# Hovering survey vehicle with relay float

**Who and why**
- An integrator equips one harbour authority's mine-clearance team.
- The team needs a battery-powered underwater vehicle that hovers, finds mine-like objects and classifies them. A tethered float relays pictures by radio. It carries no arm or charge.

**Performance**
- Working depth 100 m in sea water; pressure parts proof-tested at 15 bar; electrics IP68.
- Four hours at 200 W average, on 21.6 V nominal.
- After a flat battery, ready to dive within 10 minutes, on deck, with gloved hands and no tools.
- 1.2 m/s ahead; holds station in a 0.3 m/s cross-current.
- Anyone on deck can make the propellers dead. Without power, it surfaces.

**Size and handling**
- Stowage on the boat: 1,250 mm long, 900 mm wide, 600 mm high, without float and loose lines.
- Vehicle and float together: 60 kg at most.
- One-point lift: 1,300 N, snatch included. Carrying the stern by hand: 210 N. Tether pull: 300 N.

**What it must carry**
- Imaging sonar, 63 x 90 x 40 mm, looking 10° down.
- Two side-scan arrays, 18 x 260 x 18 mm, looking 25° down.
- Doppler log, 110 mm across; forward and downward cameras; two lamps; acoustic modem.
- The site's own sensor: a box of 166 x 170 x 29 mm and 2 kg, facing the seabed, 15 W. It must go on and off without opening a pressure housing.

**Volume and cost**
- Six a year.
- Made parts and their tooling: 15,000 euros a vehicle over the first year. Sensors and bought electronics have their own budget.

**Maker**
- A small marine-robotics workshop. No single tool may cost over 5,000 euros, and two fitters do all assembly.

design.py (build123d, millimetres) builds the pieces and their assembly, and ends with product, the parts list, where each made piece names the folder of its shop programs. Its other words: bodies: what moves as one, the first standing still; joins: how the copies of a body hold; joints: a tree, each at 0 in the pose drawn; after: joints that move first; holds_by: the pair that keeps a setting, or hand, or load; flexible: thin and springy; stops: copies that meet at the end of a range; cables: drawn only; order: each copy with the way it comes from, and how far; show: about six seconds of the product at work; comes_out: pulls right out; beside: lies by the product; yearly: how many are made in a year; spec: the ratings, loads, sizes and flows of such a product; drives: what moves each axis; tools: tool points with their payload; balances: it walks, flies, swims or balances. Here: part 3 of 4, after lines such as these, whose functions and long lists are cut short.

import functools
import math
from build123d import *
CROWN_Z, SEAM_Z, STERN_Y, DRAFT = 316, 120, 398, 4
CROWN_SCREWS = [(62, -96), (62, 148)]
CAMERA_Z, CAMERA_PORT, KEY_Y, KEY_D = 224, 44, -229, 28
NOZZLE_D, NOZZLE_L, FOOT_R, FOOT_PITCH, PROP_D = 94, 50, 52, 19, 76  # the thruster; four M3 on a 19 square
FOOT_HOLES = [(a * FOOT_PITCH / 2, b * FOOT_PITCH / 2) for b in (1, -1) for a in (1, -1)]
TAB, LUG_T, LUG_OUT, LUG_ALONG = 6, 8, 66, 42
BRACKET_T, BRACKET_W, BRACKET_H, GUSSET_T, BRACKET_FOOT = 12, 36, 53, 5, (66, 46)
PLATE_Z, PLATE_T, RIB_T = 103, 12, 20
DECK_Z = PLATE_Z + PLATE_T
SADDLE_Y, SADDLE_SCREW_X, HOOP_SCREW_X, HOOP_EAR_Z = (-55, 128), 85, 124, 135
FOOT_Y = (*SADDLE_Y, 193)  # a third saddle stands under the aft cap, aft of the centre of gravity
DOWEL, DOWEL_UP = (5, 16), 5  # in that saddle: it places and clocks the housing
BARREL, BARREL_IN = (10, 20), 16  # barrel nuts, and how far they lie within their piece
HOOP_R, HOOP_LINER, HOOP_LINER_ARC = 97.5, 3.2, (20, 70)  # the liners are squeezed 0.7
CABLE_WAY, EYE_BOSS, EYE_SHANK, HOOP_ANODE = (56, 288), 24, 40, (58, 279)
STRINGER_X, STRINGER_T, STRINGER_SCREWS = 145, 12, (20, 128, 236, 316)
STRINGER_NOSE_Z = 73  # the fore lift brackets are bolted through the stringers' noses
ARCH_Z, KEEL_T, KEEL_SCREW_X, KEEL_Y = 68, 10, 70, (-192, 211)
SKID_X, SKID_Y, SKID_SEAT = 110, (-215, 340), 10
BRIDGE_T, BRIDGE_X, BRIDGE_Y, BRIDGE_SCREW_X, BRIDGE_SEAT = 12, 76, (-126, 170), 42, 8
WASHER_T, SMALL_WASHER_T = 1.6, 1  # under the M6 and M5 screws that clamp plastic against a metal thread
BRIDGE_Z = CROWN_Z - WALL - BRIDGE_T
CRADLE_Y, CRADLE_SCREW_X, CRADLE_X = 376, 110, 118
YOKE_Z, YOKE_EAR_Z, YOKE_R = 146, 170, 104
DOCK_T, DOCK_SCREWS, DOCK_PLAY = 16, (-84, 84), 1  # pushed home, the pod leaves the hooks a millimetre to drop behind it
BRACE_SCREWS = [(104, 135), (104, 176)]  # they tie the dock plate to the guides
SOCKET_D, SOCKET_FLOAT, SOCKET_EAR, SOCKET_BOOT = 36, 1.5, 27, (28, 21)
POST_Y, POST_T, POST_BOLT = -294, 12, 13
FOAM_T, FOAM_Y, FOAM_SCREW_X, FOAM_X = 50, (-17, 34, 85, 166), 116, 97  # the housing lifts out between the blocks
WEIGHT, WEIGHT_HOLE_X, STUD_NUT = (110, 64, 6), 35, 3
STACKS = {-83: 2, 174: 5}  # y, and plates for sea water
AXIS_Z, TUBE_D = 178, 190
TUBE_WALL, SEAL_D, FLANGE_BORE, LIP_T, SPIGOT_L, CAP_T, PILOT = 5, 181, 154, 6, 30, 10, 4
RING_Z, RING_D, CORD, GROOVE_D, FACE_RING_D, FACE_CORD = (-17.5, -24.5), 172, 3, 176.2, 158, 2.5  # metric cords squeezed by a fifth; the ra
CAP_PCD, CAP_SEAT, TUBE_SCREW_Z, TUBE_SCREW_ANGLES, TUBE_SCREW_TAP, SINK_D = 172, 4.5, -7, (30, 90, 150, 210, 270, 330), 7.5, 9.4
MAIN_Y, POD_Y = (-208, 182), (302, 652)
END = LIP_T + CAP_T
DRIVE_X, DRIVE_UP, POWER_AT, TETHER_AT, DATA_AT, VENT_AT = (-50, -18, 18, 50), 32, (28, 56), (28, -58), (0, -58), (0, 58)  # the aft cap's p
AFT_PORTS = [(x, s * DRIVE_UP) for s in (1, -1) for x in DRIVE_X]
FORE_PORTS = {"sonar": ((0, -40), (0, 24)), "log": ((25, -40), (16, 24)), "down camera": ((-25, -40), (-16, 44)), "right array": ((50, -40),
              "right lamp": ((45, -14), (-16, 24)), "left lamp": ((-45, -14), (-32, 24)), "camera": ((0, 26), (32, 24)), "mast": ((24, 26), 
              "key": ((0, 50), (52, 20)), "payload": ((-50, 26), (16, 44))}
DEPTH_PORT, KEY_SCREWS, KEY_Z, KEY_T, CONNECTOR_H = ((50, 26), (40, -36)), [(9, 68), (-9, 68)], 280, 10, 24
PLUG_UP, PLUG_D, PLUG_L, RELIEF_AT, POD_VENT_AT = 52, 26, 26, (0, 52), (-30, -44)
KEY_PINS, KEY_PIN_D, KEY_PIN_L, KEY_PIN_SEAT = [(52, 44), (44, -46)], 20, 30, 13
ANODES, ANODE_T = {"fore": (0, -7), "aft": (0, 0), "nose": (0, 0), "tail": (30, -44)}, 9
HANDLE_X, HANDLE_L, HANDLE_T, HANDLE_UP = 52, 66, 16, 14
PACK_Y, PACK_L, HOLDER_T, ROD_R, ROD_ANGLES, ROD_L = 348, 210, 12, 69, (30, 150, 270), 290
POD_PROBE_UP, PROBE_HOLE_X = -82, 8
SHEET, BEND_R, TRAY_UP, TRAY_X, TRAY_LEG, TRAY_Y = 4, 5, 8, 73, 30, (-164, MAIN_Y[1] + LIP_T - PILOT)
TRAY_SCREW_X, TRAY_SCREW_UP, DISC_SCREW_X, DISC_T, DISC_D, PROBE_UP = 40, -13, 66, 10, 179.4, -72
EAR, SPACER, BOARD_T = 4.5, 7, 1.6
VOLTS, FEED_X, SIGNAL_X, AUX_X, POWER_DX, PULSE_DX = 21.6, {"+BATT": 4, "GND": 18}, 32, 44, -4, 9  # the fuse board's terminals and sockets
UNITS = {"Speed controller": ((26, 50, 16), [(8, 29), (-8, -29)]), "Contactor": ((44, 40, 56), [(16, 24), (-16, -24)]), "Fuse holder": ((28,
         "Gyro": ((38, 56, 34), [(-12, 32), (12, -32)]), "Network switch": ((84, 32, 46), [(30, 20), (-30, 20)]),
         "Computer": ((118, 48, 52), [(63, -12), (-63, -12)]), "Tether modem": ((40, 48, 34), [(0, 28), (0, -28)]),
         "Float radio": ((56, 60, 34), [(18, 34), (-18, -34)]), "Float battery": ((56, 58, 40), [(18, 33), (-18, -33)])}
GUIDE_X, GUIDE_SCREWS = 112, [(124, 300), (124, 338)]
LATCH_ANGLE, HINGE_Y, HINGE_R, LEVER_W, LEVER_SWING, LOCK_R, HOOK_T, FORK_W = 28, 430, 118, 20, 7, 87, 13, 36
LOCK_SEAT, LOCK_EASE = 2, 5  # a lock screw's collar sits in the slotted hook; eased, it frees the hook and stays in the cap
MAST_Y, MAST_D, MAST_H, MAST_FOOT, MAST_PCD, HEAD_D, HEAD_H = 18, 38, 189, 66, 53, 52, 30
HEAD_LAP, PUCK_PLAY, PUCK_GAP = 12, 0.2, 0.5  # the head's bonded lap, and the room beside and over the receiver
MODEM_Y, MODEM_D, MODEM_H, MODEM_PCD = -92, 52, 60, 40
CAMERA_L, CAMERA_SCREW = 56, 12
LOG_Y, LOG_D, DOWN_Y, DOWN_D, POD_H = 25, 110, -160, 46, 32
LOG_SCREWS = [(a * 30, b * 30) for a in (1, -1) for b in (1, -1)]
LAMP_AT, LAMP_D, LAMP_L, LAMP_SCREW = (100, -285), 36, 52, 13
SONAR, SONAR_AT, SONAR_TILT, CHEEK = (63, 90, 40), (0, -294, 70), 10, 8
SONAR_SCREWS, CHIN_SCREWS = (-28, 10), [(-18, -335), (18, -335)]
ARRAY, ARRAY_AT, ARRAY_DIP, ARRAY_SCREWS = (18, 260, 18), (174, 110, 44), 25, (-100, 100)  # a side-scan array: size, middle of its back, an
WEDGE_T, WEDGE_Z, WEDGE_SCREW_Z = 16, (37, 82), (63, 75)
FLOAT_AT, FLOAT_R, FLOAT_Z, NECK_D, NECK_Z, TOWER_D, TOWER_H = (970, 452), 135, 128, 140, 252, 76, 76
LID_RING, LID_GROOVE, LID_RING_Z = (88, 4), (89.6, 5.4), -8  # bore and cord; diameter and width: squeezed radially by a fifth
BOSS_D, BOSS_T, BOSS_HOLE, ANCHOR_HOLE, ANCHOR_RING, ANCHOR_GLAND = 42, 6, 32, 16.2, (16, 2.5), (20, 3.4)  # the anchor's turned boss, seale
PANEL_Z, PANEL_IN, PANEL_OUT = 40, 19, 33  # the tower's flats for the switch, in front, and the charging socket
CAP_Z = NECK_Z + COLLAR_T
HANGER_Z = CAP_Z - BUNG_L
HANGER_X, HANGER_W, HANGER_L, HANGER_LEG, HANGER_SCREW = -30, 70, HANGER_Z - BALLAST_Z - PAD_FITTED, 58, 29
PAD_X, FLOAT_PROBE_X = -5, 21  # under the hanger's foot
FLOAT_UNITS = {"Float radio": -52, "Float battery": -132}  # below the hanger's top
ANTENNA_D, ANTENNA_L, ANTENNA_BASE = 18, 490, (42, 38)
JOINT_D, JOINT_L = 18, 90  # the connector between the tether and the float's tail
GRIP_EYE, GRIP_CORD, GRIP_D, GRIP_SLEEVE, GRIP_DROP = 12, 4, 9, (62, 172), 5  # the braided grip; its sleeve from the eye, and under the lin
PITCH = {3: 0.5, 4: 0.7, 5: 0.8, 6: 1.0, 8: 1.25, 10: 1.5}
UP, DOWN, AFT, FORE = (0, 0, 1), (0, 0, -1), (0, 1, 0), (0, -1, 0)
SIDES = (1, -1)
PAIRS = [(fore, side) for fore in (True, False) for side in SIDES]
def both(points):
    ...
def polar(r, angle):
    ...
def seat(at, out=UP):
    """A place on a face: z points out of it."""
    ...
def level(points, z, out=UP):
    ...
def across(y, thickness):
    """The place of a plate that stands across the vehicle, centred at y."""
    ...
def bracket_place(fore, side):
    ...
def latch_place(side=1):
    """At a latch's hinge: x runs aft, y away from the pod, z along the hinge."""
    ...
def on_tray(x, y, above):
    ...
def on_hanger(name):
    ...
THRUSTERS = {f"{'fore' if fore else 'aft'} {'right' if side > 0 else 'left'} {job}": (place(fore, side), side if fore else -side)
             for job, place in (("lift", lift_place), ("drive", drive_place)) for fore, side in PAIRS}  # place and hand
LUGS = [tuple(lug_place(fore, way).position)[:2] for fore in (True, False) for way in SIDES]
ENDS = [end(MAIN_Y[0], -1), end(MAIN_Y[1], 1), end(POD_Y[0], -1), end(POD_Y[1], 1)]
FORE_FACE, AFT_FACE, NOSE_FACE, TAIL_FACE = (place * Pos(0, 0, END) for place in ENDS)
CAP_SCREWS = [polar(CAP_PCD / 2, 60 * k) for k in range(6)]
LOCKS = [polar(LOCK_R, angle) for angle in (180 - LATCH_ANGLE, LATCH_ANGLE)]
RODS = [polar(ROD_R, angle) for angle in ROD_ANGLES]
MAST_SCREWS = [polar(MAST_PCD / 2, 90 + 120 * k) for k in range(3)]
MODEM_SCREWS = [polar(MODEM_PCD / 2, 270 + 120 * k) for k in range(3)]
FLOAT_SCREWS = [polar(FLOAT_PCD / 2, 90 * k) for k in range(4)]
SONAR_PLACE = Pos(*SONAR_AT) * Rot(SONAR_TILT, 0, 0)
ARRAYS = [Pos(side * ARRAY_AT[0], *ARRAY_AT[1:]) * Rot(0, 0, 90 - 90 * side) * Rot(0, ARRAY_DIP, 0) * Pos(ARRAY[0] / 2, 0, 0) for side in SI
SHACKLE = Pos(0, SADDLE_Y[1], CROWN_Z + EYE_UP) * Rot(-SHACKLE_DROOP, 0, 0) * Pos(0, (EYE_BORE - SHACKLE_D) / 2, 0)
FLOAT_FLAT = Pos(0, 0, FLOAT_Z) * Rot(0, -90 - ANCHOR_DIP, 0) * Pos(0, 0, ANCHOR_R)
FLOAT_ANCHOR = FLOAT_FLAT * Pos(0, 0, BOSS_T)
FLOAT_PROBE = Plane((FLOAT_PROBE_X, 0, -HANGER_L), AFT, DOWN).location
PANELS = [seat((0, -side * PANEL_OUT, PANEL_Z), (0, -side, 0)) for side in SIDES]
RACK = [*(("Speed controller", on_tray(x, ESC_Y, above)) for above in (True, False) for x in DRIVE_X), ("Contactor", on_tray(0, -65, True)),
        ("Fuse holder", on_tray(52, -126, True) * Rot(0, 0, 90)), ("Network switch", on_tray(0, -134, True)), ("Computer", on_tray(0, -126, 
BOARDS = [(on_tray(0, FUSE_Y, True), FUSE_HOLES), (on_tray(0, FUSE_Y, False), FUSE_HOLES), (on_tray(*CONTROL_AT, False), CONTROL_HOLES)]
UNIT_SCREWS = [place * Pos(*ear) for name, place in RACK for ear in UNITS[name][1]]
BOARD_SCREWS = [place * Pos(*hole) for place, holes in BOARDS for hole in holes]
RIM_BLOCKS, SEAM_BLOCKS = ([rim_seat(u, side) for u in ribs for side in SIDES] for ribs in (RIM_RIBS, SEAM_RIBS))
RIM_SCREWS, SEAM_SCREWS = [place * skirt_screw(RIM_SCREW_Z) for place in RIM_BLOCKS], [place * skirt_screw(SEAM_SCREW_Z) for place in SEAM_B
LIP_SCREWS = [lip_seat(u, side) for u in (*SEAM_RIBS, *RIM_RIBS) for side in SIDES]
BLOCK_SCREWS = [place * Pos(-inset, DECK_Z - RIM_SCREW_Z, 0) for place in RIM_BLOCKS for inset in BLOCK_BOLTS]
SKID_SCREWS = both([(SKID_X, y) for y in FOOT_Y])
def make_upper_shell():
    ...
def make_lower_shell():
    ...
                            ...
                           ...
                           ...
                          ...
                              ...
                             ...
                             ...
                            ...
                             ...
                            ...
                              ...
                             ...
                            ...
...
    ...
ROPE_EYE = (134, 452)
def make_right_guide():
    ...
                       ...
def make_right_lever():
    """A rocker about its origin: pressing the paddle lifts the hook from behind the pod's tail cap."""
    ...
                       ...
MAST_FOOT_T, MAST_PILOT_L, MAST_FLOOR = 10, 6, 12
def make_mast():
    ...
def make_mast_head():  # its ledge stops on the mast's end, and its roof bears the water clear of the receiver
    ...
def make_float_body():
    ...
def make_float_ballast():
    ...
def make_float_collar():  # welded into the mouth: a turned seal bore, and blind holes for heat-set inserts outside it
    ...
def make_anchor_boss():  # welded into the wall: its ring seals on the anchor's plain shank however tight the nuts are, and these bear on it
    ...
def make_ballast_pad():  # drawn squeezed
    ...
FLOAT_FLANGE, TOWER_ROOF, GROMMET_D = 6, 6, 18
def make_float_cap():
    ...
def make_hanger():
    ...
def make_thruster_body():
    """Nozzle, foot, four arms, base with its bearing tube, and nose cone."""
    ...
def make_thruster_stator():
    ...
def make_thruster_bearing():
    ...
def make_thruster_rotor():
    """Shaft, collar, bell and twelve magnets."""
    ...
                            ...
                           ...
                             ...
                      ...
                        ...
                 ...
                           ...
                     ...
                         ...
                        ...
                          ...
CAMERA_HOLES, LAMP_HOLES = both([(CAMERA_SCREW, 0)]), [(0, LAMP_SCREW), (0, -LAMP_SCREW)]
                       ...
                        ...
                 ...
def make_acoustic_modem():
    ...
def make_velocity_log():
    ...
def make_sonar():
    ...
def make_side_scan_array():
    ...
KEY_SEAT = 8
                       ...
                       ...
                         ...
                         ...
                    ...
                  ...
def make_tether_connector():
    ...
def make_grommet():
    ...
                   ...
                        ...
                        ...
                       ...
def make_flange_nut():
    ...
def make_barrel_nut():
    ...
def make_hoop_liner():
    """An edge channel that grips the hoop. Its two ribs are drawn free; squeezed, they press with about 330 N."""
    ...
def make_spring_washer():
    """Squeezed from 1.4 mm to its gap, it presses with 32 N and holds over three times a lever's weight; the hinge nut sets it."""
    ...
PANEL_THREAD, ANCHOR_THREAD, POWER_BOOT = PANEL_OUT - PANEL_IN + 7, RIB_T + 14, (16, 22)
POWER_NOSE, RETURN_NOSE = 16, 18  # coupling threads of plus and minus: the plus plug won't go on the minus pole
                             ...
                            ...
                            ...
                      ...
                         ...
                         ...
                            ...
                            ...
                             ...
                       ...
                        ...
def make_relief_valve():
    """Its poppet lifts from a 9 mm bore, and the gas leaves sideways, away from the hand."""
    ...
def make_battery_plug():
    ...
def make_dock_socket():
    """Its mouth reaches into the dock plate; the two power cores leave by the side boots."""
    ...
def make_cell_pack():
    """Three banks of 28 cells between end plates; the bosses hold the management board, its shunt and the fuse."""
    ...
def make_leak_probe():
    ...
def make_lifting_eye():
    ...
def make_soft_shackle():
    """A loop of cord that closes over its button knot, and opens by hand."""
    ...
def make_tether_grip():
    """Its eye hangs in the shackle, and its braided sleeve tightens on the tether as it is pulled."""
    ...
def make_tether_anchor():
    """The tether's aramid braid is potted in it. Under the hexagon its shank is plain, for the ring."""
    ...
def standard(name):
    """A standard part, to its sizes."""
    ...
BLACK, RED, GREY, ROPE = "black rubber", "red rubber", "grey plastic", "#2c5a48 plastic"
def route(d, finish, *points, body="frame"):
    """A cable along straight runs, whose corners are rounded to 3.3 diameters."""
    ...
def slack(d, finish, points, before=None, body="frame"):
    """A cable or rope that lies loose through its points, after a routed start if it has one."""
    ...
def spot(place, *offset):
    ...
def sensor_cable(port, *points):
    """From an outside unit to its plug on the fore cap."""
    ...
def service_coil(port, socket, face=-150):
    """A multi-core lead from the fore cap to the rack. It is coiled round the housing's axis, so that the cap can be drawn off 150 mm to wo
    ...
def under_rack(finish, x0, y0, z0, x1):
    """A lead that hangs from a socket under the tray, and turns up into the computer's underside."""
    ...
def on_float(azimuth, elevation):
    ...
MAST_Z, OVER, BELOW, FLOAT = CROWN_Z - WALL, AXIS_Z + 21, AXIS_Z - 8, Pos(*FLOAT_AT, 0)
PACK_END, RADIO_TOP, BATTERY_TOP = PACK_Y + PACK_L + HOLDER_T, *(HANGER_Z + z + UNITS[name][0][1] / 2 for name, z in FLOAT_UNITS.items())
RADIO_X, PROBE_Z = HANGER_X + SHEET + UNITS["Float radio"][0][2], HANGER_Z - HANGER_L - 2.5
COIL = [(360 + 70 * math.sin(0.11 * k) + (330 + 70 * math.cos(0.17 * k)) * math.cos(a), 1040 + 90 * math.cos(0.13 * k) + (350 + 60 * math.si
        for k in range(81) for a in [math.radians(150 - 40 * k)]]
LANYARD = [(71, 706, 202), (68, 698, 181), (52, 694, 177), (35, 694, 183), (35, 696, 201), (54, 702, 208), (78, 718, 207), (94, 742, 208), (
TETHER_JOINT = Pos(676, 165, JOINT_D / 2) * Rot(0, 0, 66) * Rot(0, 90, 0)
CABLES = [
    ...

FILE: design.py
    route(3, GREY, *((0, y, AXIS_Z + up) for y, up in ((PACK_END, 0), (PACK_END + 42, 0), (PACK_END + 42, 78), (336, 78), (308, PLUG_UP + 7), (POD_Y[0], PLUG_UP + 7))), body="pod"),
    route(4, BLACK, (0, 248, AXIS_Z + PLUG_UP - SOCKET_D / 2), (0, 248, AXIS_Z + DATA_AT[1]), (0, MAIN_Y[1] + END + CONNECTOR_H, AXIS_Z + DATA_AT[1])),
    route(3, GREY, (0, MAIN_Y[1], AXIS_Z + DATA_AT[1]), (0, 20, AXIS_Z + DATA_AT[1]), (-14, -45, AXIS_Z + DATA_AT[1]), (-14, -45, BELOW)),
    # within the rack
    *(route(2, RED, (x, -112, 200), (x, -100, 200), (x, y, 212), (22, y, 212)) for x, y in ((49, -72), (55, -58))),
    route(3, RED, (-AUX_X, 3, BELOW), (-AUX_X, -44, BELOW)),
    route(3, RED, (AUX_X, 3, OVER), (AUX_X, -70, OVER), (32, -95, OVER), (32, -118, OVER)),
    route(3, GREY, (-SIGNAL_X, 3, BELOW), (-SIGNAL_X, -41, BELOW)),
    route(3, GREY, (SIGNAL_X, 3, OVER), (SIGNAL_X, -16, OVER), (SIGNAL_X, -16, 146), (0, -45, 146), (0, -45, BELOW)),
    under_rack(RED, -44, -86, BELOW, -44), under_rack(GREY, -8, -87, BELOW, -8), under_rack(GREY, 45, -80, 148, 45),
    route(3, "blue plastic", (-46, -78, 220), (-46, -78, 248), (-30, -134, 254), (-30, -134, 232)),
    route(3, "blue plastic", (-59, -112, 162), (-80, -112, 162), (-80, -136, 204), (-42, -136, 204)),
    route(3, GREY, spot(AFT_FACE, *TETHER_AT, -END), (-26, -12, AXIS_Z + TETHER_AT[1]), (-26, -12, 210), (-40, -26, 210), (-40, -42, 210)),
    route(2, GREY, (-8, TRAY_Y[0] + 5, AXIS_Z + PROBE_UP), (-8, -146, AXIS_Z + PROBE_UP), (-26, -128, AXIS_Z + PROBE_UP), (-26, -87, AXIS_Z + PROBE_UP), (-26, -87, BELOW)),
    # from the fore cap to the network switch (above the tray), the computer (below it) and the key's fuse holder
    *(service_coil(*ends) for name, ends in FORE_PORTS.items() if name != "key"), service_coil(*DEPTH_PORT), service_coil(*FORE_PORTS["key"], face=-140),
    sensor_cable("sonar", spot(SONAR_PLACE, 0, 30, SONAR[2] / 2)),
    sensor_cable("log", (44, LOG_Y - 33, 46), (61, -26, 46), (61, -262, 46), (44, -262, 96)),
    sensor_cable("down camera", (-DOWN_D / 2, DOWN_Y, 46), (-44, DOWN_Y, 46), (-44, -262, 46), (-44, -262, 96)),
    *(sensor_cable(name + " array", spot(place, -ARRAY[0] / 2, 0, 0), spot(place, -ARRAY[0] / 2 - 19, 0, 0),
                   *((side * x, y, z) for x, y, z in [(158, 80, 35), (100, 76, 35), (68, 40, 44), (68, -262, 46), (58, -262, 96)])) for name, side, place in zip(("right", "left"), SIDES, ARRAYS)),
    *(sensor_cable(name + " lamp", (side * LAMP_AT[0], LAMP_AT[1], PLATE_Z), (side * LAMP_AT[0], LAMP_AT[1], 164)) for name, side in (("right", 1), ("left", -1))),
    sensor_cable("camera", (0, POST_Y - POST_T / 2, CAMERA_Z), (0, -280, CAMERA_Z)),
    sensor_cable("mast", (0, MAST_Y, MAST_Z + MAST_H - 150), (0, MAST_Y, 277), (18, -20, 277), (18, -228, 276), (24, -262, 260)),
    sensor_cable("modem", (0, MODEM_Y, BRIDGE_Z), (0, MODEM_Y, 277), (-18, -130, 277), (-18, -228, 276), (-24, -262, 260)),
    sensor_cable("key", (0, KEY_Y - KEY_D / 2 + 2, KEY_Z + 3), (0, -264, 266)),
    # the tether: from its plug up to a bight that lets the grip swing, out by the slit, through the grip, and along the spine to the deck
    slack(6, "#d9ac10 rubber", [(0, 398, 294), (0, 470, 282), (-10, 550, 277), (-62, 590, 265), (-125, 610, 240), (-175, 640, 110), (-205, 740, 3.2), (-190, 920, 3.2),
                               (-130, 1090, 3.2), *COIL, (330, 620, 3.2), (305, 440, 3.2), (319, 308, 3.2), (396, 158, 3.2), (480, 81, 3.2), (581, 77, 3.2), spot(TETHER_JOINT, 0, 0, -24), spot(TETHER_JOINT, 0, 0, 0)],
          route(6, "", spot(AFT_FACE, *TETHER_AT, CONNECTOR_H), spot(AFT_FACE, *TETHER_AT, 52), (-40, 234, 168), (0, 222, 192), (0, 218, 280), (-80, 203, 280), (-80, 156, 280), (0, 177, 280),
                *(spot(SHACKLE, 0, y, -GRIP_DROP) for y in (GRIP_SLEEVE[0] - 21, GRIP_SLEEVE[1] + 4)))),
    # the float's tail has a service loop inside, so that the cap and its hanger come right out before it is unplugged from the radio's front
    route(6, "#3a3418 rubber", spot(TETHER_JOINT, 0, 0, JOINT_L), spot(TETHER_JOINT, 0, 0, JOINT_L + 40), (756, 400, 4.2), spot(FLOAT * FLOAT_ANCHOR, 0, 0, 64), spot(FLOAT * FLOAT_ANCHOR, 0, 0, -58),
          *(spot(FLOAT, *at) for at in [(-90, 45, 165), (-20, 85, 200), (30, 108, 130), (80, 50, 75), (32, 14, 110), *((x, 14, HANGER_Z + FLOAT_UNITS["Float radio"]) for x in (32, RADIO_X))])),
    route(2, GREY, *(spot(FLOAT, x, -10, z) for x, z in [(FLOAT_PROBE_X + 6, PROBE_Z), (38, PROBE_Z), (38, RADIO_TOP - 45), (RADIO_X, RADIO_TOP - 45)])),
    route(3, BLACK, spot(FLOAT, 0, 0, CAP_Z + TOWER_H - 18), spot(FLOAT, 0, 0, RADIO_TOP)),
    # the float: battery, switch, radio and back; the charging socket's leads go to the battery and to its return on the radio
    route(2, BLACK, spot(FLOAT, -8, 0, BATTERY_TOP), spot(FLOAT, -8, 0, RADIO_TOP - 60)),
    *(route(2, finish, *(spot(FLOAT, *at) for at in [(x, 3 * y, CAP_Z + PANEL_Z), (x, y, CAP_Z + PANEL_Z), *way])) for y, back in ((-4, RED), (4, BLACK))
      for finish, x, way in ((RED, 2.5, [(2.5, y, HANGER_Z - 9.5), (11.5, y, HANGER_Z - 17), (11.5, y, BATTERY_TOP)]), (back, -2.5, [(-2.5, y, RADIO_TOP)]))),
    # lifting sling, the pod's lanyard and the float's mooring line
    slack(7, ROPE, [(*ROPE_EYE, 128), (*ROPE_EYE, 170), (*ROPE_EYE, 208), (108, 456, 250), (58, 438, 268), (0, 424, 279), (-58, 438, 268), (-108, 456, 250), *((-ROPE_EYE[0], ROPE_EYE[1], z) for z in (208, 170, 128))]),
    *(route(15, ROPE, (x, y, 116), (x, y, 131)) for x, y in both([ROPE_EYE])),  # its stopper knots
    slack(7, ROPE, [*((-x, y, z) for x, y, z in LANYARD), (0, 752, 206), *LANYARD[::-1]], body="pod"),
    slack(7, ROPE, [spot(FLOAT, *polar(51, 315), CAP_Z + 30), spot(FLOAT, *polar(62, 284), CAP_Z + 26), spot(FLOAT, *polar(92, 286), 250), on_float(270, 28), on_float(263, 4), on_float(276, -16), on_float(292, -24), on_float(306, -32),
                    spot(FLOAT, 92, -126, 4), spot(FLOAT, 85, -180, 4)]),
    slack(7, ROPE, [spot(FLOAT, *polar(51, 315), CAP_Z + 30), spot(FLOAT, *polar(62, 346), CAP_Z + 26), spot(FLOAT, *polar(92, 340), 250), on_float(326, 22), on_float(322, -8), on_float(322, -28), spot(FLOAT, 104, -72, 24),
                    spot(FLOAT, 140, -40, 4), spot(FLOAT, 226, 6, 4)]),
]

# ---------------------------------------------------------------- assembly

# bought screws and other standard parts, of A4 stainless and nitrile: size and places
# Threads in metal take a medium thread-locker, all but the lock screws; it isn't listed as a join
KEEL_UNDER = ARCH_Z - KEEL_T
TUBES = [(Pos(0, y, AXIS_Z) * Plane((0, 0, 0), (-1, 0, 0), AFT).location, stop - y) for y, stop in (MAIN_Y, POD_Y)]
SKIDS = [Plane((x - RIB_T / 2, 0, 0), AFT, (1, 0, 0)).location for x in (SKID_X, -SKID_X)]
STRINGERS = [Plane((x - STRINGER_T / 2, 0, 0), AFT, (1, 0, 0)).location for x in (STRINGER_X, -STRINGER_X)]
WEDGES = [Rot(0, 0, 90 - 90 * side) * across(side * y, WEDGE_T) for side in SIDES for y in WEDGE_Y]
FOAMS = [Rot(0, 0, 90 - 90 * side) * across(side * y, FOAM_T) for y in FOAM_Y for side in SIDES]
SOCKET = Pos(0, DOCK_Y - DOCK_T / 2, AXIS_Z + PLUG_UP) * Rot(90, 0, 0)
RETURN_PORT, POWER_PORT = (AFT_FACE * Pos(*at) for at in both([POWER_AT]))

PACK = Pos(0, PACK_Y, AXIS_Z) * Plane((0, 0, 0), (-1, 0, 0), AFT).location
DISC = across(TRAY_Y[0] - DISC_T / 2, DISC_T) * Pos(0, AXIS_Z, 0)
LID, HANGER, ANCHOR = FLOAT * Pos(0, 0, CAP_Z), FLOAT * Pos(0, 0, HANGER_Z), FLOAT * FLOAT_ANCHOR
PLACES = [place for place, _ in THRUSTERS.values()]
LIFTING_HOOP = across(SADDLE_Y[1], RIB_T)
HOOP_LINERS = [across(y, 0) * Pos(0, AXIS_Z) * Rot(0, 0, angle) for y in SADDLE_Y for angle in (HOOP_LINER_ARC[0], 180 - HOOP_LINER_ARC[1])]
ANODE_SEATS = [*(place * Pos(*at, END) for place, at in zip(ENDS, ANODES.values())), LIFTING_HOOP * Pos(*HOOP_ANODE, RIB_T)]
BUSHES = [SOCKET * Pos(0, s * SOCKET_EAR) for s in SIDES]
BARREL_NUTS = [Pos(*at, z) * Rot(90, 0, 0) for points, z in ((saddle_points(HOOP_SCREW_X), PLATE_Z - BARREL_IN + 0.1), (FOAM_SCREWS, DECK_Z + BARREL_IN - 0.1)) for at in points]
FLANGE_NUTS = [*level(both([*LUGS, *GUIDE_SCREWS]), PLATE_Z, DOWN), *level(CHIN_SCREWS, DECK_Z), *level(PLATE_BOLTS, PLATE_Z, DOWN), *level(NOSE_BOLTS, STRINGER_NOSE_Z, DOWN)]
WEIGHTS = [Pos(0, y, KEEL_UNDER - STUD_NUT - (k + 1) * WEIGHT[2]) for y, count in STACKS.items() for k in range(count)]
STANDARD = {
    "Seal ring": (f"ORING {RING_D}x{CORD}", [place * Pos(0, 0, z) for place in ENDS for z in RING_Z]),
    "Face ring": (f"ORING {FACE_RING_D}x{FACE_CORD}", [place * Pos(0, 0, LIP_T - FACE_GROOVE[2] + FACE_CORD / 2 - 0.25) for place in ENDS]),
    "Cap screw": ("ISO4762 M4x16", [place * Pos(*at, END - CAP_SEAT) for place in ENDS for at in CAP_SCREWS]),
    "Tube screw": ("ISO10642 M4x10", [place * s for place in ENDS for s in tube_seats(TUBE_SCREW_Z, TUBE_D / 2 - 0.22)]),
    "Anode screw": ("ISO4762 M5x16", [place * Pos(0, 0, ANODE_T) for place in ANODE_SEATS]),
    "Pin screw": ("ISO4762 M5x20", [NOSE_FACE * Pos(*at, KEY_PIN_SEAT) for at in both(KEY_PINS)]),
    "Pod probe screw": ("TAPPING 2.9x13", [PACK * Pos(PROBE_HOLE_X, POD_PROBE_UP, PACK_L + HOLDER_T + 5)]),
    "Tray screw": ("ISO4762 M4x10", [seat((x, TRAY_Y[1] - SHEET, AXIS_Z + TRAY_SCREW_UP), FORE) for x in (TRAY_SCREW_X, -TRAY_SCREW_X)]),
    "Disc screw": ("ISO4762 M3x16", [DISC * Pos(x, TRAY_SCREW_UP, DISC_T) for x in (DISC_SCREW_X, -DISC_SCREW_X)]),
    "Probe screw": ("ISO4762 M3x12", [DISC * seat((PROBE_HOLE_X, PROBE_UP, -5), DOWN), HANGER * FLOAT_PROBE * Pos(PROBE_HOLE_X, 0, 5)]),
    "Unit screw": ("ISO4762 M3x8", [place * Pos(0, 0, EAR) for place in [*UNIT_SCREWS, *(HANGER * on_hanger(name) * Pos(*ear) for name in FLOAT_UNITS for ear in UNITS[name][1])]]),
    "Board screw": ("ISO4762 M3x12", [place * Pos(0, 0, SPACER + BOARD_T) for place in BOARD_SCREWS]),
    "Tie rod": (f"ROD M6x{ROD_L}", [NOSE_FACE * Pos(*at, 6.5 - CAP_T - PILOT) for at in RODS]),
    "Pack nut": ("ISO10511 M6", [PACK * seat((*at, z), out) for z, out in ((-HOLDER_T, DOWN), (PACK_L + HOLDER_T, UP)) for at in RODS]),
    "Handle screw": ("ISO4762 M5x40", [TAIL_FACE * Pos(x, HANDLE_UP, 33) for x in (HANDLE_X, -HANDLE_X)]),
    "Foot screw": ("ISO4762 M3x18", [place * seat((FOOT_R + BRACKET_T, *at), (1, 0, 0)) for place in PLACES[:4] for at in FOOT_HOLES]),
    "Tab screw": ("ISO4762 M3x12", [place * seat((FOOT_R + TAB, *at), (1, 0, 0)) for place in PLACES[4:] for at in FOOT_HOLES]),
    "Bracket screw": ("ISO4762 M5x30", level(PLATE_BOLTS, DECK_Z + LUG_T + SMALL_WASHER_T)),
    "Long bracket screw": ("ISO4762 M5x60", level(NOSE_BOLTS, DECK_Z + LUG_T + SMALL_WASHER_T)),
    "Bracket washer": ("ISO7089 M5", level(BRACKET_BOLTS, DECK_Z + LUG_T)),
    "Lug screw": ("ISO4762 M5x30", level(both(LUGS), DECK_Z + LUG_T)),
    "Guide screw": ("ISO4762 M5x30", level(both(GUIDE_SCREWS), DECK_Z + LUG_T)),
    "Block screw": ("ISO4762 M5x25", level(xy(BLOCK_SCREWS), PLATE_Z, DOWN)),
    "Dock screw": ("ISO4762 M5x25", level([(x, DOCK_Y) for x in DOCK_SCREWS], PLATE_Z, DOWN)),
    "Brace screw": ("ISO4762 M5x25", [seat((x, DOCK_Y - DOCK_T / 2, z), FORE) for x, z in both(BRACE_SCREWS)]),
    "Guide insert": ("INSERT M5x10", [seat((x, DOCK_Y + DOCK_T / 2, z), FORE) for x, z in both(BRACE_SCREWS)]),
    "Post screw": ("ISO4762 M5x25", level(both([(POST_BOLT, POST_Y)]), PLATE_Z, DOWN)),
    "Cradle screw": ("ISO4762 M5x80", level(both([(CRADLE_SCREW_X, CRADLE_Y)]), YOKE_EAR_Z)),
    "Stringer screw": ("ISO4762 M5x25", level(saddle_points(STRINGER_X, STRINGER_SCREWS), DECK_Z)),
    "Key screw": ("ISO4762 M4x16", [FORE_FACE * Pos(*at, KEY_T) for at in KEY_SCREWS]),
    "Saddle screw": ("ISO4762 M6x30", level(saddle_points(SADDLE_SCREW_X, FOOT_Y), DECK_Z)),
    "Hoop screw": ("ISO4762 M6x55", level(saddle_points(HOOP_SCREW_X), HOOP_EAR_Z + WASHER_T)),
    "Dowel": (f"ISO2338 {DOWEL[0]}x{DOWEL[1]}", [Pos(0, FOOT_Y[2], AXIS_Z - TUBE_D / 2 + DOWEL_UP - DOWEL[1])]),
    "Eye washer": ("ISO7089 M8", level([(0, SADDLE_Y[1])], CABLE_WAY[1], DOWN)),
    "Eye nut": ("ISO10511 M8", level([(0, SADDLE_Y[1])], CABLE_WAY[1] - 1.6, DOWN)),
    "Bridge screw": ("ISO4762 M6x20", level(saddle_points(BRIDGE_SCREW_X), MAST_Z - BRIDGE_SEAT + WASHER_T)),
    "Keel screw": ("ISO4762 M5x25", level(saddle_points(KEEL_SCREW_X, FOOT_Y), KEEL_UNDER, DOWN)),
    "Skid screw": ("ISO4762 M6x35", level(SKID_SCREWS, SKID_SEAT, DOWN)),
    "Wedge screw": ("ISO4762 M5x25", [seat((side * (STRINGER_X - STRINGER_T / 2), y, z), (-side, 0, 0)) for side in SIDES for y in WEDGE_Y for z in WEDGE_SCREW_Z]),
    "Array screw": ("ISO4762 M5x35", [place * seat((ARRAY[0] / 2, y, 0), (1, 0, 0)) for place in ARRAYS for y in ARRAY_SCREWS]),
    "Weight screw": ("ISO4017 M6x60", level(WEIGHT_SCREWS, ARCH_Z)),
    "Stud nut": ("ISO4035 M6", level(WEIGHT_SCREWS, KEEL_UNDER, DOWN)),
    "Weight nut": ("ISO10511 M6", [seat((x, y, KEEL_UNDER - STUD_NUT - STACKS[y] * WEIGHT[2]), DOWN) for x, y in WEIGHT_SCREWS]),
    "Log screw": ("ISO4762 M4x16", level([(x, y + LOG_Y) for x, y in LOG_SCREWS], ARCH_Z)),
    "Down camera screw": ("ISO4762 M3x16", level(both([(CAMERA_SCREW, DOWN_Y)]), ARCH_Z)),
    "Camera screw": ("ISO4762 M3x18", [seat((x, POST_Y + POST_T / 2, CAMERA_Z), AFT) for x in (CAMERA_SCREW, -CAMERA_SCREW)]),
    "Lamp screw": ("ISO4762 M3x18", level(LAMP_SCREWS, DECK_Z)),
    "Chin screw": ("ISO4762 M5x30", level(CHIN_SCREWS, PLATE_Z - 6, DOWN)),
    "Sonar screw": ("ISO4762 M4x16", SONAR_SEATS),
    "Socket screw": ("ISO4762 M4x20", [place * Pos(0, 0, 8) for place in BUSHES]),
    "Foam screw": ("ISO4762 M6x35", level(FOAM_SCREWS, PLATE_Z - WASHER_T, DOWN)),
    "Frame washer": ("ISO7089 M6", [*level(saddle_points(HOOP_SCREW_X), HOOP_EAR_Z), *level(saddle_points(BRIDGE_SCREW_X), MAST_Z - BRIDGE_SEAT), *level(FOAM_SCREWS, PLATE_Z, DOWN)]),
    "Mast screw": ("ISO4762 M4x30", level([(x, y + MAST_Y) for x, y in MAST_SCREWS], MAST_Z + MAST_FOOT_T)),
    "Mast nut": ("ISO10511 M4", level([(x, y + MAST_Y) for x, y in MAST_SCREWS], BRIDGE_Z, DOWN)),
    "Modem screw": ("ISO4762 M4x20", level([(x, y + MODEM_Y) for x, y in MODEM_SCREWS], BRIDGE_Z, DOWN)),
    "Crown screw": ("ISO7380 M4x12", level(both(CROWN_SCREWS), CROWN_Z)),
    "Crown insert": ("INSERT M4x8", level(both(CROWN_SCREWS), MAST_Z)),
    "Rim screw": ("ISO7380 M4x16", RIM_SCREWS),
    "Seam screw": ("ISO7380 M4x12", SEAM_SCREWS),
    "Lip screw": ("ISO7380 M4x12", LIP_SCREWS),
    "Hinge screw": ("ISO4762 M5x45", [latch_place(side) * seat((0, 0, -side * FORK_W / 2), (0, 0, -side)) for side in SIDES]),
    "Hinge nut": ("ISO10511 M5", [latch_place(side) * seat((0, 0, side * FORK_W / 2), (0, 0, side)) for side in SIDES]),
    "Float screw": ("ISO4762 M5x16", [LID * Pos(*at, FLOAT_FLANGE) for at in FLOAT_SCREWS]),
    "Collar insert": ("INSERT M5x10", [LID * Pos(*at) for at in FLOAT_SCREWS]),
    "Lid ring": ("ORING {}x{}".format(*LID_RING), [LID * Pos(0, 0, LID_RING_Z)]),
    "Hanger screw": ("TAPPING 4.2x16", [HANGER * seat((0, s * HANGER_SCREW, -SHEET), DOWN) for s in SIDES]),
    "Antenna nut": ("ISO4035 M16x1.5", [LID * seat((0, 0, TOWER_H - TOWER_ROOF), DOWN)]),
    "Panel nut": ("ISO4035 M10", [LID * place * seat((0, 0, PANEL_IN - PANEL_OUT), DOWN) for place in PANELS]),
    "Anchor ring": ("ORING {}x{}".format(*ANCHOR_RING), [ANCHOR * Pos(0, 0, -ANCHOR_GLAND[1] / 2)]),
    "Anchor washer": ("ISO7089 M16", [ANCHOR * seat((0, 0, -2 * BOSS_T), DOWN)]),
    "Anchor nut": ("ISO4035 M16x1.5", [ANCHOR * seat((0, 0, -2 * BOSS_T - 3 - 8 * k), DOWN) for k in range(2)]),  # locked against each other
}


def placed(piece, places):
    return [place * piece for place in places]


def fitted(name):
    size, places = STANDARD[name]
    return placed(standard(size), places)


def racked(name):
    return [place for kind, place in RACK if kind == name]


if __name__ == "__main__":
    assembly = Compound(children=[
        Pos(0, 0, PLATE_Z) * make_frame_plate(),  # Frame plate-1
        make_upper_shell(),  # Upper shell-1
        make_lower_shell(),  # Lower shell-1
        make_right_fore_well(),  # Right fore well-1
        make_right_fore_funnel(),  # Right fore funnel-1
        make_right_fore_inlet(),  # Right fore inlet-1
        make_right_fore_outlet(),  # Right fore outlet-1
        make_right_aft_well(),  # Right aft well-1
        make_right_aft_funnel(),  # Right aft funnel-1
        make_right_aft_inlet(),  # Right aft inlet-1
        make_right_aft_outlet(),  # Right aft outlet-1
        make_left_fore_well(),  # Left fore well-1
        make_left_fore_funnel(),  # Left fore funnel-1
        make_left_fore_inlet(),  # Left fore inlet-1
        make_left_fore_outlet(),  # Left fore outlet-1
        make_left_aft_well(),  # Left aft well-1
        make_left_aft_funnel(),  # Left aft funnel-1
        make_left_aft_inlet(),  # Left aft inlet-1
        make_left_aft_outlet(),  # Left aft outlet-1
        make_camera_hood(),  # Camera hood-1
        *placed(make_saddle(), [across(y, RIB_T) for y in FOOT_Y]),  # Saddle
        *placed(make_stringer(), STRINGERS),  # Stringer
        across(SADDLE_Y[0], RIB_T) * make_hoop(),  # Hoop-1
        LIFTING_HOOP * make_lifting_hoop(),  # Lifting hoop-1
        *placed(make_hoop_liner(), HOOP_LINERS),  # Hoop liner
        Pos(0, 0, BRIDGE_Z) * make_bridge(),  # Bridge-1
        Pos(0, 0, KEEL_UNDER) * make_keel_plate(),  # Keel plate-1
        *placed(make_skid(), SKIDS),  # Skid
        across(CRADLE_Y, RIB_T) * make_cradle(),  # Cradle-1
        across(CRADLE_Y, RIB_T) * make_yoke(),  # Yoke-1
        across(DOCK_Y, DOCK_T) * make_dock_plate(),  # Dock plate-1
        *placed(make_lift_bracket(), [bracket_place(*pair) for pair in PAIRS]),  # Lift bracket
        *placed(make_rim_block(), RIM_BLOCKS),  # Rim block
        *placed(make_seam_block(), SEAM_BLOCKS),  # Seam block
        *placed(make_array_wedge(), WEDGES),  # Array wedge
        across(POST_Y, POST_T) * make_camera_post(),  # Camera post-1
        make_chin_bracket(),  # Chin bracket-1
        *placed(make_foam_block(), FOAMS),  # Foam block
        *placed(make_barrel_nut(), BARREL_NUTS),  # Barrel nut
        *placed(make_flange_nut(), FLANGE_NUTS),  # Flange nut
        *placed(make_trim_weight(), WEIGHTS),  # Trim weight
        *placed(make_thruster_body(), PLACES),  # Thruster body
        *placed(make_thruster_stator(), PLACES),  # Thruster stator
        *placed(make_thruster_bearing(), [place * Pos(0, 0, z) for place in PLACES for z in (-12, 3)]),  # Thruster bearing
        *placed(make_thruster_rotor(), PLACES),  # Thruster rotor
        *placed(make_right_propeller(), [place for place, hand in THRUSTERS.values() if hand > 0]),  # Right propeller
        *placed(make_left_propeller(), [place for place, hand in THRUSTERS.values() if hand < 0]),  # Left propeller
        TUBES[0][0] * make_main_tube(),  # Main tube-1
        TUBES[1][0] * make_pod_tube(),  # Pod tube-1
        *placed(make_flange(), ENDS),  # Flange
        ENDS[0] * Pos(0, 0, LIP_T) * make_fore_cap(),  # Fore cap-1
        ENDS[1] * Pos(0, 0, LIP_T) * make_aft_cap(),  # Aft cap-1
        ENDS[2] * Pos(0, 0, LIP_T) * make_nose_cap(),  # Nose cap-1
        ENDS[3] * Pos(0, 0, LIP_T) * make_tail_cap(),  # Tail cap-1
        *placed(make_sensor_connector(), [*(FORE_FACE * Pos(*port) for port, _ in FORE_PORTS.values()), *(AFT_FACE * Pos(*at) for at in (DATA_AT, TETHER_AT))]),  # Sensor connector
        *placed(make_drive_connector(), [AFT_FACE * Pos(*at) for at in AFT_PORTS]),  # Drive connector
        seat((0, MAST_Y, MAST_Z - MAST_PILOT_L), DOWN) * make_mast_penetrator(),  # Mast penetrator-1
        POWER_PORT * make_power_connector(),  # Power connector-1
        POWER_PORT * make_power_plug(),  # Power plug-1
        RETURN_PORT * make_return_connector(),  # Return connector-1
        RETURN_PORT * make_return_plug(),  # Return plug-1
        FORE_FACE * Pos(*DEPTH_PORT[0]) * make_depth_sensor(),  # Depth sensor-1
        *placed(make_vent_plug(), [AFT_FACE * Pos(*VENT_AT), TAIL_FACE * Pos(*POD_VENT_AT)]),  # Vent plug
        TAIL_FACE * Pos(*RELIEF_AT) * make_relief_valve(),  # Relief valve-1
        *placed(make_anode(), ANODE_SEATS),  # Anode
        on_tray(0, 0, True) * make_tray(),  # Tray-1
        DISC * make_rack_disc(),  # Rack disc-1
        *placed(make_leak_probe(), [DISC * Rot(180, 0, 0) * Pos(0, -PROBE_UP), PACK * Pos(0, POD_PROBE_UP, PACK_L + HOLDER_T), HANGER * FLOAT_PROBE]),  # Leak probe
        *placed(make_fuse_board(), [place * Pos(0, 0, SPACER) for place, _ in BOARDS[:2]]),  # Fuse board
        BOARDS[2][0] * Pos(0, 0, SPACER) * make_control_board(),  # Control board-1
        *placed(make_spacer(), BOARD_SCREWS),  # Spacer
        *placed(make_speed_controller(), racked("Speed controller")),  # Speed controller
        *placed(make_contactor(), racked("Contactor")),  # Contactor
        *placed(make_fuse_holder(), racked("Fuse holder")),  # Fuse holder
        *placed(make_gyro(), racked("Gyro")),  # Gyro
        *placed(make_network_switch(), racked("Network switch")),  # Network switch
        *placed(make_computer(), racked("Computer")),  # Computer
        *placed(make_tether_modem(), racked("Tether modem")),  # Tether modem
        PACK * make_cell_pack(),  # Cell pack-1
        *placed(make_cell_holder(), [PACK * Pos(0, 0, z) for z in (-HOLDER_T, PACK_L)]),  # Cell holder
        NOSE_FACE * Pos(0, PLUG_UP) * make_battery_plug(),  # Battery plug-1
        SOCKET * make_dock_socket(),  # Dock socket-1
        *placed(make_socket_bush(), BUSHES),  # Socket bush
        *placed(make_key_pin(), [NOSE_FACE * Pos(*at) for at in both(KEY_PINS)]),  # Key pin
        TAIL_FACE * Pos(0, HANDLE_UP + HANDLE_T / 2) * Rot(90, 0, 0) * make_handle(),  # Handle-1
        make_right_guide(),  # Right guide-1
        make_left_guide(),  # Left guide-1
        latch_place(1) * make_right_lever(),  # Right lever-1
        latch_place(-1) * make_left_lever(),  # Left lever-1
        *placed(make_spring_washer(), [latch_place(side) * seat((0, 0, side * LEVER_W / 2), (0, 0, side)) for side in SIDES]),  # Spring washer
        *placed(make_lock_insert(), [TAIL_FACE * Pos(*at) for at in LOCKS]),  # Lock insert
        *placed(make_lock_screw(), [TAIL_FACE * Pos(*at, HOOK_T - LOCK_SEAT) for at in LOCKS]),  # Lock screw
        Pos(0, MAST_Y, MAST_Z) * make_mast(),  # Mast-1
        Pos(0, MAST_Y, MAST_Z + MAST_H) * make_mast_antenna(),  # Mast antenna-1
        Pos(0, MAST_Y, MAST_Z + MAST_H - HEAD_LAP) * make_mast_head(),  # Mast head-1
        Pos(0, MODEM_Y, MAST_Z) * make_acoustic_modem(),  # Acoustic modem-1
        Pos(0, SADDLE_Y[1], CROWN_Z) * make_lifting_eye(),  # Lifting eye-1
        FORE_FACE * make_key_bracket(),  # Key bracket-1
        Pos(0, KEY_Y, KEY_Z) * make_key_switch(),  # Key switch-1
        Pos(0, KEY_Y, KEY_Z + KEY_SEAT) * make_magnet_key(),  # Magnet key-1
        Pos(0, POST_Y - POST_T / 2, CAMERA_Z) * Rot(90, 0, 0) * make_bow_camera(),  # Bow camera-1
        Pos(0, DOWN_Y, KEEL_UNDER) * Rot(180, 0, 0) * make_down_camera(),  # Down camera-1
        Pos(0, LOG_Y, KEEL_UNDER) * Rot(180, 0, 0) * make_velocity_log(),  # Velocity log-1
        *placed(make_lamp(), [Pos(*at, PLATE_Z) * Rot(180, 0, 0) for at in both([LAMP_AT])]),  # Lamp
        SONAR_PLACE * make_sonar(),  # Sonar-1
        *placed(make_side_scan_array(), ARRAYS),  # Side scan array
        SHACKLE * make_soft_shackle(),  # Soft shackle-1
        SHACKLE * make_tether_grip(),  # Tether grip-1
        ANCHOR * make_tether_anchor(),  # Tether anchor-1
        TETHER_JOINT * make_tether_connector(),  # Tether connector-1
        FLOAT * make_float_body(),  # Float body-1
        FLOAT * make_float_ballast(),  # Float ballast-1
        LID * make_float_collar(),  # Float collar-1
        FLOAT * FLOAT_FLAT * make_anchor_boss(),  # Anchor boss-1
        LID * make_float_cap(),  # Float cap-1
        LID * PANELS[0] * make_float_switch(),  # Float switch-1
        LID * PANELS[1] * make_charging_socket(),  # Charging socket-1
        HANGER * Pos(PAD_X, 0, -HANGER_L) * make_ballast_pad(),  # Ballast pad-1
        HANGER * make_hanger(),  # Hanger-1
        HANGER * make_grommet(),  # Grommet-1
        HANGER * on_hanger("Float radio") * make_float_radio(),  # Float radio-1
        HANGER * on_hanger("Float battery") * make_float_battery(),  # Float battery-1
        LID * Pos(0, 0, TOWER_H) * make_antenna_base(),  # Antenna base-1
        LID * Pos(0, 0, TOWER_H + ANTENNA_BASE[1]) * make_antenna(),  # Antenna-1
        *fitted("Seal ring"),  # Seal ring
        *fitted("Face ring"),  # Face ring
        *fitted("Cap screw"),  # Cap screw
        *fitted("Tube screw"),  # Tube screw
        *fitted("Anode screw"),  # Anode screw
        *fitted("Tray screw"),  # Tray screw
        *fitted("Disc screw"),  # Disc screw
        *fitted("Probe screw"),  # Probe screw
        *fitted("Unit screw"),  # Unit screw
        *fitted("Board screw"),  # Board screw
        *fitted("Tie rod"),  # Tie rod
        *fitted("Pack nut"),  # Pack nut
        *fitted("Handle screw"),  # Handle screw
        *fitted("Foot screw"),  # Foot screw
        *fitted("Tab screw"),  # Tab screw
        *fitted("Bracket screw"),  # Bracket screw
        *fitted("Lug screw"),  # Lug screw
        *fitted("Guide screw"),  # Guide screw
        *fitted("Block screw"),  # Block screw
        *fitted("Dock screw"),  # Dock screw
        *fitted("Post screw"),  # Post screw
        *fitted("Cradle screw"),  # Cradle screw
        *fitted("Saddle screw"),  # Saddle screw
        *fitted("Hoop screw"),  # Hoop screw
        *fitted("Bridge screw"),  # Bridge screw
        *fitted("Keel screw"),  # Keel screw
        *fitted("Skid screw"),  # Skid screw
        *fitted("Array screw"),  # Array screw
        *fitted("Weight screw"),  # Weight screw
        *fitted("Weight nut"),  # Weight nut
        *fitted("Log screw"),  # Log screw
        *fitted("Down camera screw"),  # Down camera screw
        *fitted("Camera screw"),  # Camera screw
        *fitted("Lamp screw"),  # Lamp screw
        *fitted("Chin screw"),  # Chin screw
        *fitted("Sonar screw"),  # Sonar screw
        *fitted("Socket screw"),  # Socket screw
        *fitted("Foam screw"),  # Foam screw
        *fitted("Mast screw"),  # Mast screw
        *fitted("Modem screw"),  # Modem screw
        *fitted("Crown screw"),  # Crown screw
        *fitted("Rim screw"),  # Rim screw
        *fitted("Hinge screw"),  # Hinge screw
        *fitted("Hinge nut"),  # Hinge nut
        *fitted("Float screw"),  # Float screw
        *fitted("Hanger screw"),  # Hanger screw
        *fitted("Stringer screw"),  # Stringer screw
        *fitted("Key screw"),  # Key screw
        *fitted("Mast nut"),  # Mast nut
        *fitted("Antenna nut"),  # Antenna nut
        *fitted("Pin screw"),  # Pin screw
        *fitted("Pod probe screw"),  # Pod probe screw
        *fitted("Brace screw"),  # Brace screw
        *fitted("Guide insert"),  # Guide insert
        *fitted("Crown insert"),  # Crown insert
        *fitted("Dowel"),  # Dowel
        *fitted("Eye washer"),  # Eye washer
        *fitted("Eye nut"),  # Eye nut
        *fitted("Stud nut"),  # Stud nut
        *fitted("Panel nut"),  # Panel nut
        *fitted("Anchor washer"),  # Anchor washer
        *fitted("Anchor nut"),  # Anchor nut
        *fitted("Frame washer"),  # Frame washer
        *fitted("Long bracket screw"),  # Long bracket screw
        *fitted("Bracket washer"),  # Bracket washer
        *fitted("Wedge screw"),  # Wedge screw
        *fitted("Seam screw"),  # Seam screw
        *fitted("Lip screw"),  # Lip screw
        *fitted("Collar insert"),  # Collar insert
        *fitted("Lid ring"),  # Lid ring
        *fitted("Anchor ring"),  # Anchor ring
    ])


# ---------------------------------------------------------------- product

def copies(name, *numbers):
    """Copies by number, from the first to the last; all of a standard part if none is given."""
    first, last = (numbers[0], numbers[-1]) if numbers else (1, len(STANDARD[name][1]) if name in STANDARD else 1)
    return [f"{name}-{k}" for k in range(first, last + 1)]


def put(what, way, travel=60, **more):
    return {"put": copies(what) if isinstance(what, str) and what[0] != "@" else [what] if isinstance(what, str) else what, "from": list(way), "travel": travel, **more}


def drive_in(name, *numbers):
    """Steps for screws or nuts, each of which comes in along its own axis."""
    size, places = STANDARD[name]
    ways = {}
    for copy in copies(name, *numbers):
        way = Plane(places[int(copy.rpartition("-")[2]) - 1]).z_dir
        ways.setdefault(tuple(round(v, 4) + 0.0 for v in way), []).append(copy)
    return [put(names, way, 60 if name.endswith(("nut", "washer")) else 12 + float((size + "x0").split("x")[1])) for way, names in ways.items()]


def group(name, first, *steps):
    return {"group": name, "steps": [{"put": copies(first) if isinstance(first, str) else first}, *steps]}


def made(material, finish, *names):
    return {name: {"folder": name.lower().replace(" ", "_"), "material": material, "finish": finish} for name in names}


def bought(name, material, finish, grams, threads=()):
    return {"bought": name, "material": material, "finish": finish, "grams": grams, **({"threads": list(threads)} if threads else {})}


def thread(d, start, stop, male=False, pitch=None):
    return {"male": male, "d": d, "pitch": pitch or PITCH.get(d, 1.5), "from": list(start), "to": list(stop)}


def tapped_face(points, d=3, depth=7):
    return [thread(d, (*at, 0), (*at, depth)) for at in points]


def stud(d, length=CAP_T + PILOT + 2):
    return [thread(d, (0, 0, 0), (0, 0, -length), True)]


def rotor(k):
    hands = [hand for _, hand in THRUSTERS.values()]
    return [f"Thruster rotor-{k + 1}", f"{'Right' if hands[k] > 0 else 'Left'} propeller-{hands[:k + 1].count(hands[k])}"]


def thruster(k):
    return [f"Thruster body-{k + 1}", f"Thruster stator-{k + 1}", *copies("Thruster bearing", 2 * k + 1, 2 * k + 2), *rotor(k)]


def axis(place, way=UP):
    return list(Vector(spot(place, *way)) - place.position)


def flange_steps(k, name):
    """The rings go on a flange, and its cap is screwed down over the face ring."""
    out = Vector(axis(ENDS[k]))
    return [put(copies("Seal ring", 2 * k + 1, 2 * k + 2), -out, in_place="opened"), put(copies("Face ring", k + 1), out, 20), put(name, out, 20), *drive_in("Cap screw", 6 * k + 1, 6 * k + 6)]


def anode_steps(k):
    return [put(copies("Anode", k), axis(ANODE_SEATS[k - 1])), *drive_in("Anode screw", k)]

def liner_steps(k):
    """The two liners are pushed onto a hoop's inner edge."""
    return [put(copies("Hoop liner", n), axis(HOOP_LINERS[n - 1], (*polar(-1, (HOOP_LINER_ARC[1] - HOOP_LINER_ARC[0]) / 2), 0)), 20) for n in (2 * k - 1, 2 * k)]


def spin(fore_lift, aft_lift, right, left):
    turns = lambda name: (fore_lift if "fore" in name else aft_lift) if "lift" in name else right if "right" in name else left
    return {"move": {name: 360 * hand * turns(name) for name, (_, hand) in THRUSTERS.items()}, "seconds": 1.2, "steady": True}


def tunnel_name(fore, side, kind):
    return f"{'Right' if side > 0 else 'Left'} {'fore' if fore else 'aft'} {kind}"


YELLOW, PAINT, THRUSTER = "#e6b40c plastic", "#e6b40c paint", "flooded brushless thruster with 76 mm propeller, 22 V 12 A, 40 N ahead and 32 N astern"
SOCKET_NAME, WHIP = "wet-mate connector, two poles of 125 A and four signal contacts", "marine Wi-Fi antenna with sealed base, 2.4 GHz"
POWER_NAME, RETURN_NAME = (f"single-pole underwater connector, 125 A, M{nose} coupling" for nose in (POWER_NOSE, RETURN_NOSE))
POD = [name for args in (("Pod tube",), ("Flange", 3, 4), ("Nose cap",), ("Tail cap",), ("Seal ring", 5, 8), ("Face ring", 3, 4), ("Cap screw", 13, 24), ("Tube screw", 13, 24), ("Vent plug", 2), ("Relief valve",),
                         ("Anode", 3, 4), ("Anode screw", 3, 4), ("Cell pack",), ("Cell holder", 1, 2), ("Tie rod",), ("Pack nut",), ("Leak probe", 2), ("Pod probe screw",), ("Battery plug",),
                         ("Key pin", 1, 4), ("Pin screw",), ("Handle",), ("Handle screw",), ("Lock insert", 1, 2)) for name in copies(*args)]
HANDS = (("right", 1), ("left", -1))
UNLOCKED = {f"{name} lock": LOCK_EASE / PITCH[5] * 360 for name, _ in HANDS}
OPEN = {f"{name} latch": LEVER_SWING for name, _ in HANDS}
POD_TRAVEL = 350
UNIT_COUNT = len(UNIT_SCREWS)

product = {
    "name": "Hovering survey AUV with relay float",
    "yearly": 6,
    "pieces": {
        **made("ASA", YELLOW, "Upper shell", "Lower shell"),
        **made("PA12", PAINT, *(tunnel_name(*pair, kind) for pair in PAIRS for kind in ("well", "funnel", "inlet", "outlet")), "Chin bracket", "Right guide", "Left guide"),
        **made("PA12", "black plastic", "Camera hood", "Right lever", "Left lever", "Lift bracket"),
        **made("PA12", "#e09a08 paint", "Float cap"),
        **made("HDPE", "black plastic", "Frame plate", "Bridge", "Keel plate", "Skid", "Cell holder"),
        **made("acetal (POM)", "black plastic", "Saddle", "Stringer", "Hoop", "Cradle", "Yoke", "Key bracket", "Dock plate", "Rim block", "Seam block", "Array wedge", "Camera post", "Handle", "Rack disc", "Key pin"),
        **made("foam", "#4f86b8 plastic", "Foam block"),  # closed-cell PVC pressure foam
        **made("stainless steel 316", "stainless steel", "Trim weight"),
        **made("aluminium 6061-T6", "black anodised aluminium", "Main tube", "Flange", "Fore cap", "Aft cap", "Nose cap", "Tail cap", "Lifting hoop"),
        **made("aluminium 6061-T6", PAINT, "Pod tube"),
        **made("aluminium 5052-H32", "aluminium", "Tray", "Hanger"),
        **made("FR4", "green plastic", "Fuse board", "Control board"),
        **made("ASA", "white plastic", "Mast", "Mast head"),
        **made("HDPE", "#e8a608 plastic", "Float body", "Float collar", "Anchor boss"),
        # a bought unit is named by its main material
        "Thruster body": bought(THRUSTER, "PC", "black plastic", 205, [thread(3, (FOOT_R, y, z), (FOOT_R - 8, y, z)) for y, z in FOOT_HOLES]),
        "Thruster stator": bought(THRUSTER, "copper", "copper", 45),
        "Thruster bearing": bought(THRUSTER, "acetal (POM)", "white plastic", 1),
        "Thruster rotor": bought(THRUSTER, "stainless steel 316", "stainless steel", 62),
        "Right propeller": bought(THRUSTER, "PC", "black plastic", 28),
        "Left propeller": bought(THRUSTER, "PC", "black plastic", 28),
        "Speed controller": bought("reversible brushless speed controller with current limit, 26 V 30 A", "aluminium 6061-T6", "blue plastic", 40),
        "Contactor": bought("sealed contactor, 150 A, 24 V coil with suppressor", "PA6-GF30", "black plastic", 220),  # the return cores meet on a post beside it, drawn as part of it
        "Fuse holder": bought("screw-down holder with 1 A blade fuse and a two-pin socket", "PA6", "black plastic", 8),
        "Gyro": bought("fibre-optic gyro with inertial unit, 12 V 3 W", "aluminium 6061-T6", "#b08a3c paint", 160),
        "Network switch": bought("Ethernet switch with twelve fused 24 V ports, 24 V 3 W", "aluminium 6061-T6", "grey paint", 160),
        "Computer": bought("fanless computer with powered USB ports and an RS-232 port, 12 V 15 W", "aluminium 6061-T6", "aluminium", 480),
        "Tether modem": bought("two-wire Ethernet modem, 24 V 3 W", "ABS", "grey plastic", 70),
        "Leak probe": bought("leak probe, 5 V", "PC", "blue plastic", 3),
        "Cell pack": bought("lithium-ion battery pack 6S14P, 21.6 V 47 Ah, with protection board, thermistor, current shunt, leak input, data line and 125 A fuse", "steel DC01", "#3f8f5a plastic", 4500),
        "Battery plug": bought(SOCKET_NAME + ", M24 plug with recessed contacts", "aluminium 6061-T6", "black anodised aluminium", 80, stud(24)),
        "Dock socket": bought(SOCKET_NAME + ", socket with moulded leads", "PC", BLACK, 90),
        "Socket bush": bought("flanged rubber bush M4, 10 x 8, with bonded steel sleeve and washer", "rubber EPDM", BLACK, 2),
        "Sensor connector": bought("underwater bulkhead connector M10 with face ring and keyed plug or dummy plug, eight pins", "aluminium 6061-T6", "#b02820 paint", 12, stud(10)),
        "Drive connector": bought("underwater bulkhead connector M10 with face ring and keyed plug, three pins, 20 A", "aluminium 6061-T6", "#b02820 paint", 11, stud(10)),
        "Mast penetrator": bought("potted penetrator M10 for 4 mm cable, with face ring", "aluminium 6061-T6", "#b02820 paint", 10, stud(10)),
        "Power connector": bought(POWER_NAME + ", M16 bulkhead half with face ring", "aluminium 6061-T6", "#b02820 paint", 30, [*stud(16), thread(POWER_NOSE, (0, 0, 6.5), (0, 0, 16), True)]),
        "Power plug": bought(POWER_NAME + ", right-angle plug with locking sleeve", "PC", BLACK, 22, [thread(POWER_NOSE, (0, 0, 7), (0, 0, 16))]),
        "Return connector": bought(RETURN_NAME + ", M16 bulkhead half with face ring", "aluminium 6061-T6", "black anodised aluminium", 31, [*stud(16), thread(RETURN_NOSE, (0, 0, 6.5), (0, 0, 16), True)]),
        "Return plug": bought(RETURN_NAME + ", right-angle plug with locking sleeve", "PC", BLACK, 22, [thread(RETURN_NOSE, (0, 0, 7), (0, 0, 16))]),
        "Relief valve": bought("subsea pressure relief valve M16 with face ring, opens at 0.7 bar, 9 mm bore", "aluminium 6061-T6", "black anodised aluminium", 26, stud(16)),
        "Vent plug": bought("vent plug M10 with two rings", "aluminium 6061-T6", "black anodised aluminium", 10, stud(10)),
        "Depth sensor": bought("pressure sensor M10, 30 bar, with face ring", "aluminium 6061-T6", "#b02820 paint", 12, stud(10)),
        "Anode": bought("zinc button anode 22 x 9", "zinc", "zinc", 22),
        "Tether connector": bought("in-line underwater connector, four pins, with the aramid braid potted in both halves and a locking sleeve, 2 kN", "stainless steel 316", "blackened steel", 80),
        "Hoop liner": bought("ribbed rubber edge channel for 20 mm plate, 83 mm long", "rubber EPDM", BLACK, 6),
        "Barrel nut": bought("barrel nut M6, 10 x 20", "stainless steel 316", "stainless steel", 10, [thread(6, (0, -BARREL[0] / 2, 0), (0, BARREL[0] / 2, 0))]),
        "Flange nut": bought("DIN 6926 flanged lock nut M5", "stainless steel 316", "stainless steel", 2, [thread(5, (0, 0, 0), (0, 0, 7.1))]),
        "Lock insert": bought("key-locked thread insert M5 in M8, 8 long", "stainless steel 316", "stainless steel", 2, [*stud(8, 8), thread(5, (0, 0, 0), (0, 0, -8))]),
        "Grommet": bought("rubber grommet for an 18 mm hole", "rubber EPDM", BLACK, 1),
        "Spacer": bought("nylon spacer 3.2 x 6 x 7", "PA6", "white plastic", 0.2),
        "Spring washer": {**bought("curved spring washer 5.3 x 16 x 0.3, free height 1.4, 54 N/mm", "stainless steel 316", "stainless steel", 0.4), "flexible": True},
        "Lock screw": bought("DIN 464 knurled thumb screw M5x20", "stainless steel 316", "blackened steel", 16, stud(5, 20)),
        "Lifting eye": bought("lifting eye bolt M8x40, 140 kg", "stainless steel 316", "#55565a paint", 66, stud(8, EYE_SHANK)),
        "Mast antenna": bought("satellite receiver and Wi-Fi radio with their antennas, USB, 5 V 2 W", "ABS", "grey plastic", 75),
        "Acoustic modem": bought("acoustic modem, 24 V 6 W", "PC", BLACK, 350, tapped_face(MODEM_SCREWS, 4, 10)),
        "Key switch": bought("magnetic key switch with M5 stud, 24 V 1 A", "stainless steel 430", "#a88a2c paint", 18, stud(5, 12)),  # a reed contact and a steel keeper, potted in plastic
        "Magnet key": bought("magnet key 18 mm", "stainless steel 316", "stainless steel", 7),
        "Bow camera": bought("underwater Ethernet camera 42 x 56, 24 V 3 W", "aluminium 6061-T6", "black plastic", 150, tapped_face(CAMERA_HOLES)),
        "Down camera": bought("underwater camera 46 x 32, 24 V 2 W", "aluminium 6061-T6", "black plastic", 110, tapped_face(CAMERA_HOLES)),
        "Velocity log": bought("four-beam Doppler velocity log, 24 V 4 W", "aluminium 6061-T6", "#2b3f66 plastic", 620, tapped_face(LOG_SCREWS, 4, 8)),
        "Lamp": bought("underwater LED lamp, 24 V 6 W", "aluminium 6061-T6", "black plastic", 110, tapped_face(LAMP_HOLES)),
        "Sonar": bought("forward-looking imaging sonar, 24 V 8 W", "aluminium 6061-T6", "black plastic", 440,
                        [thread(4, (side * SONAR[0] / 2, y, 0), (side * (SONAR[0] / 2 - 10), y, 0)) for side in SIDES for y in SONAR_SCREWS]),
        "Side scan array": bought("side-scan sonar array 260 mm, 24 V 2 W", "PVC", "black plastic", 160),
        "Soft shackle": bought("soft shackle of 4 mm HMPE cord, breaks at 10 kN", "fabric", "dark grey plastic", 3),
        "Tether grip": bought("braided aramid cable grip with offset eye, for 6 mm cable, 2 kN", "fabric", "#d9ac10 plastic", 8),
        "Tether anchor": bought("potted bulkhead termination M16x1.5 with a plain sealing shank, for 6 mm aramid tether, 2 kN", "stainless steel 316", "stainless steel", 100,
                                [thread(16, (0, 0, -8), (0, 0, -ANCHOR_THREAD), True)]),
        "Float switch": bought("sealed on-off switch M10 with face ring, IP68, 24 V 3 A", "PC", BLACK, 12, stud(10, PANEL_THREAD)),
        "Charging socket": bought("two-pin bulkhead socket M10 with face ring and sealing cap, IP68, 5 A", "PC", BLACK, 12, stud(10, PANEL_THREAD)),
        "Ballast pad": bought("self-adhesive EPDM sponge pad 32 x 60, 20 thick when free", "foam", BLACK, 6),
        "Float ballast": bought("steel shot in casting resin, 3 kg", "mild steel S235", "dark grey plastic", 3000),  # it puts the float's weight 27 mm under the centre of its sphere
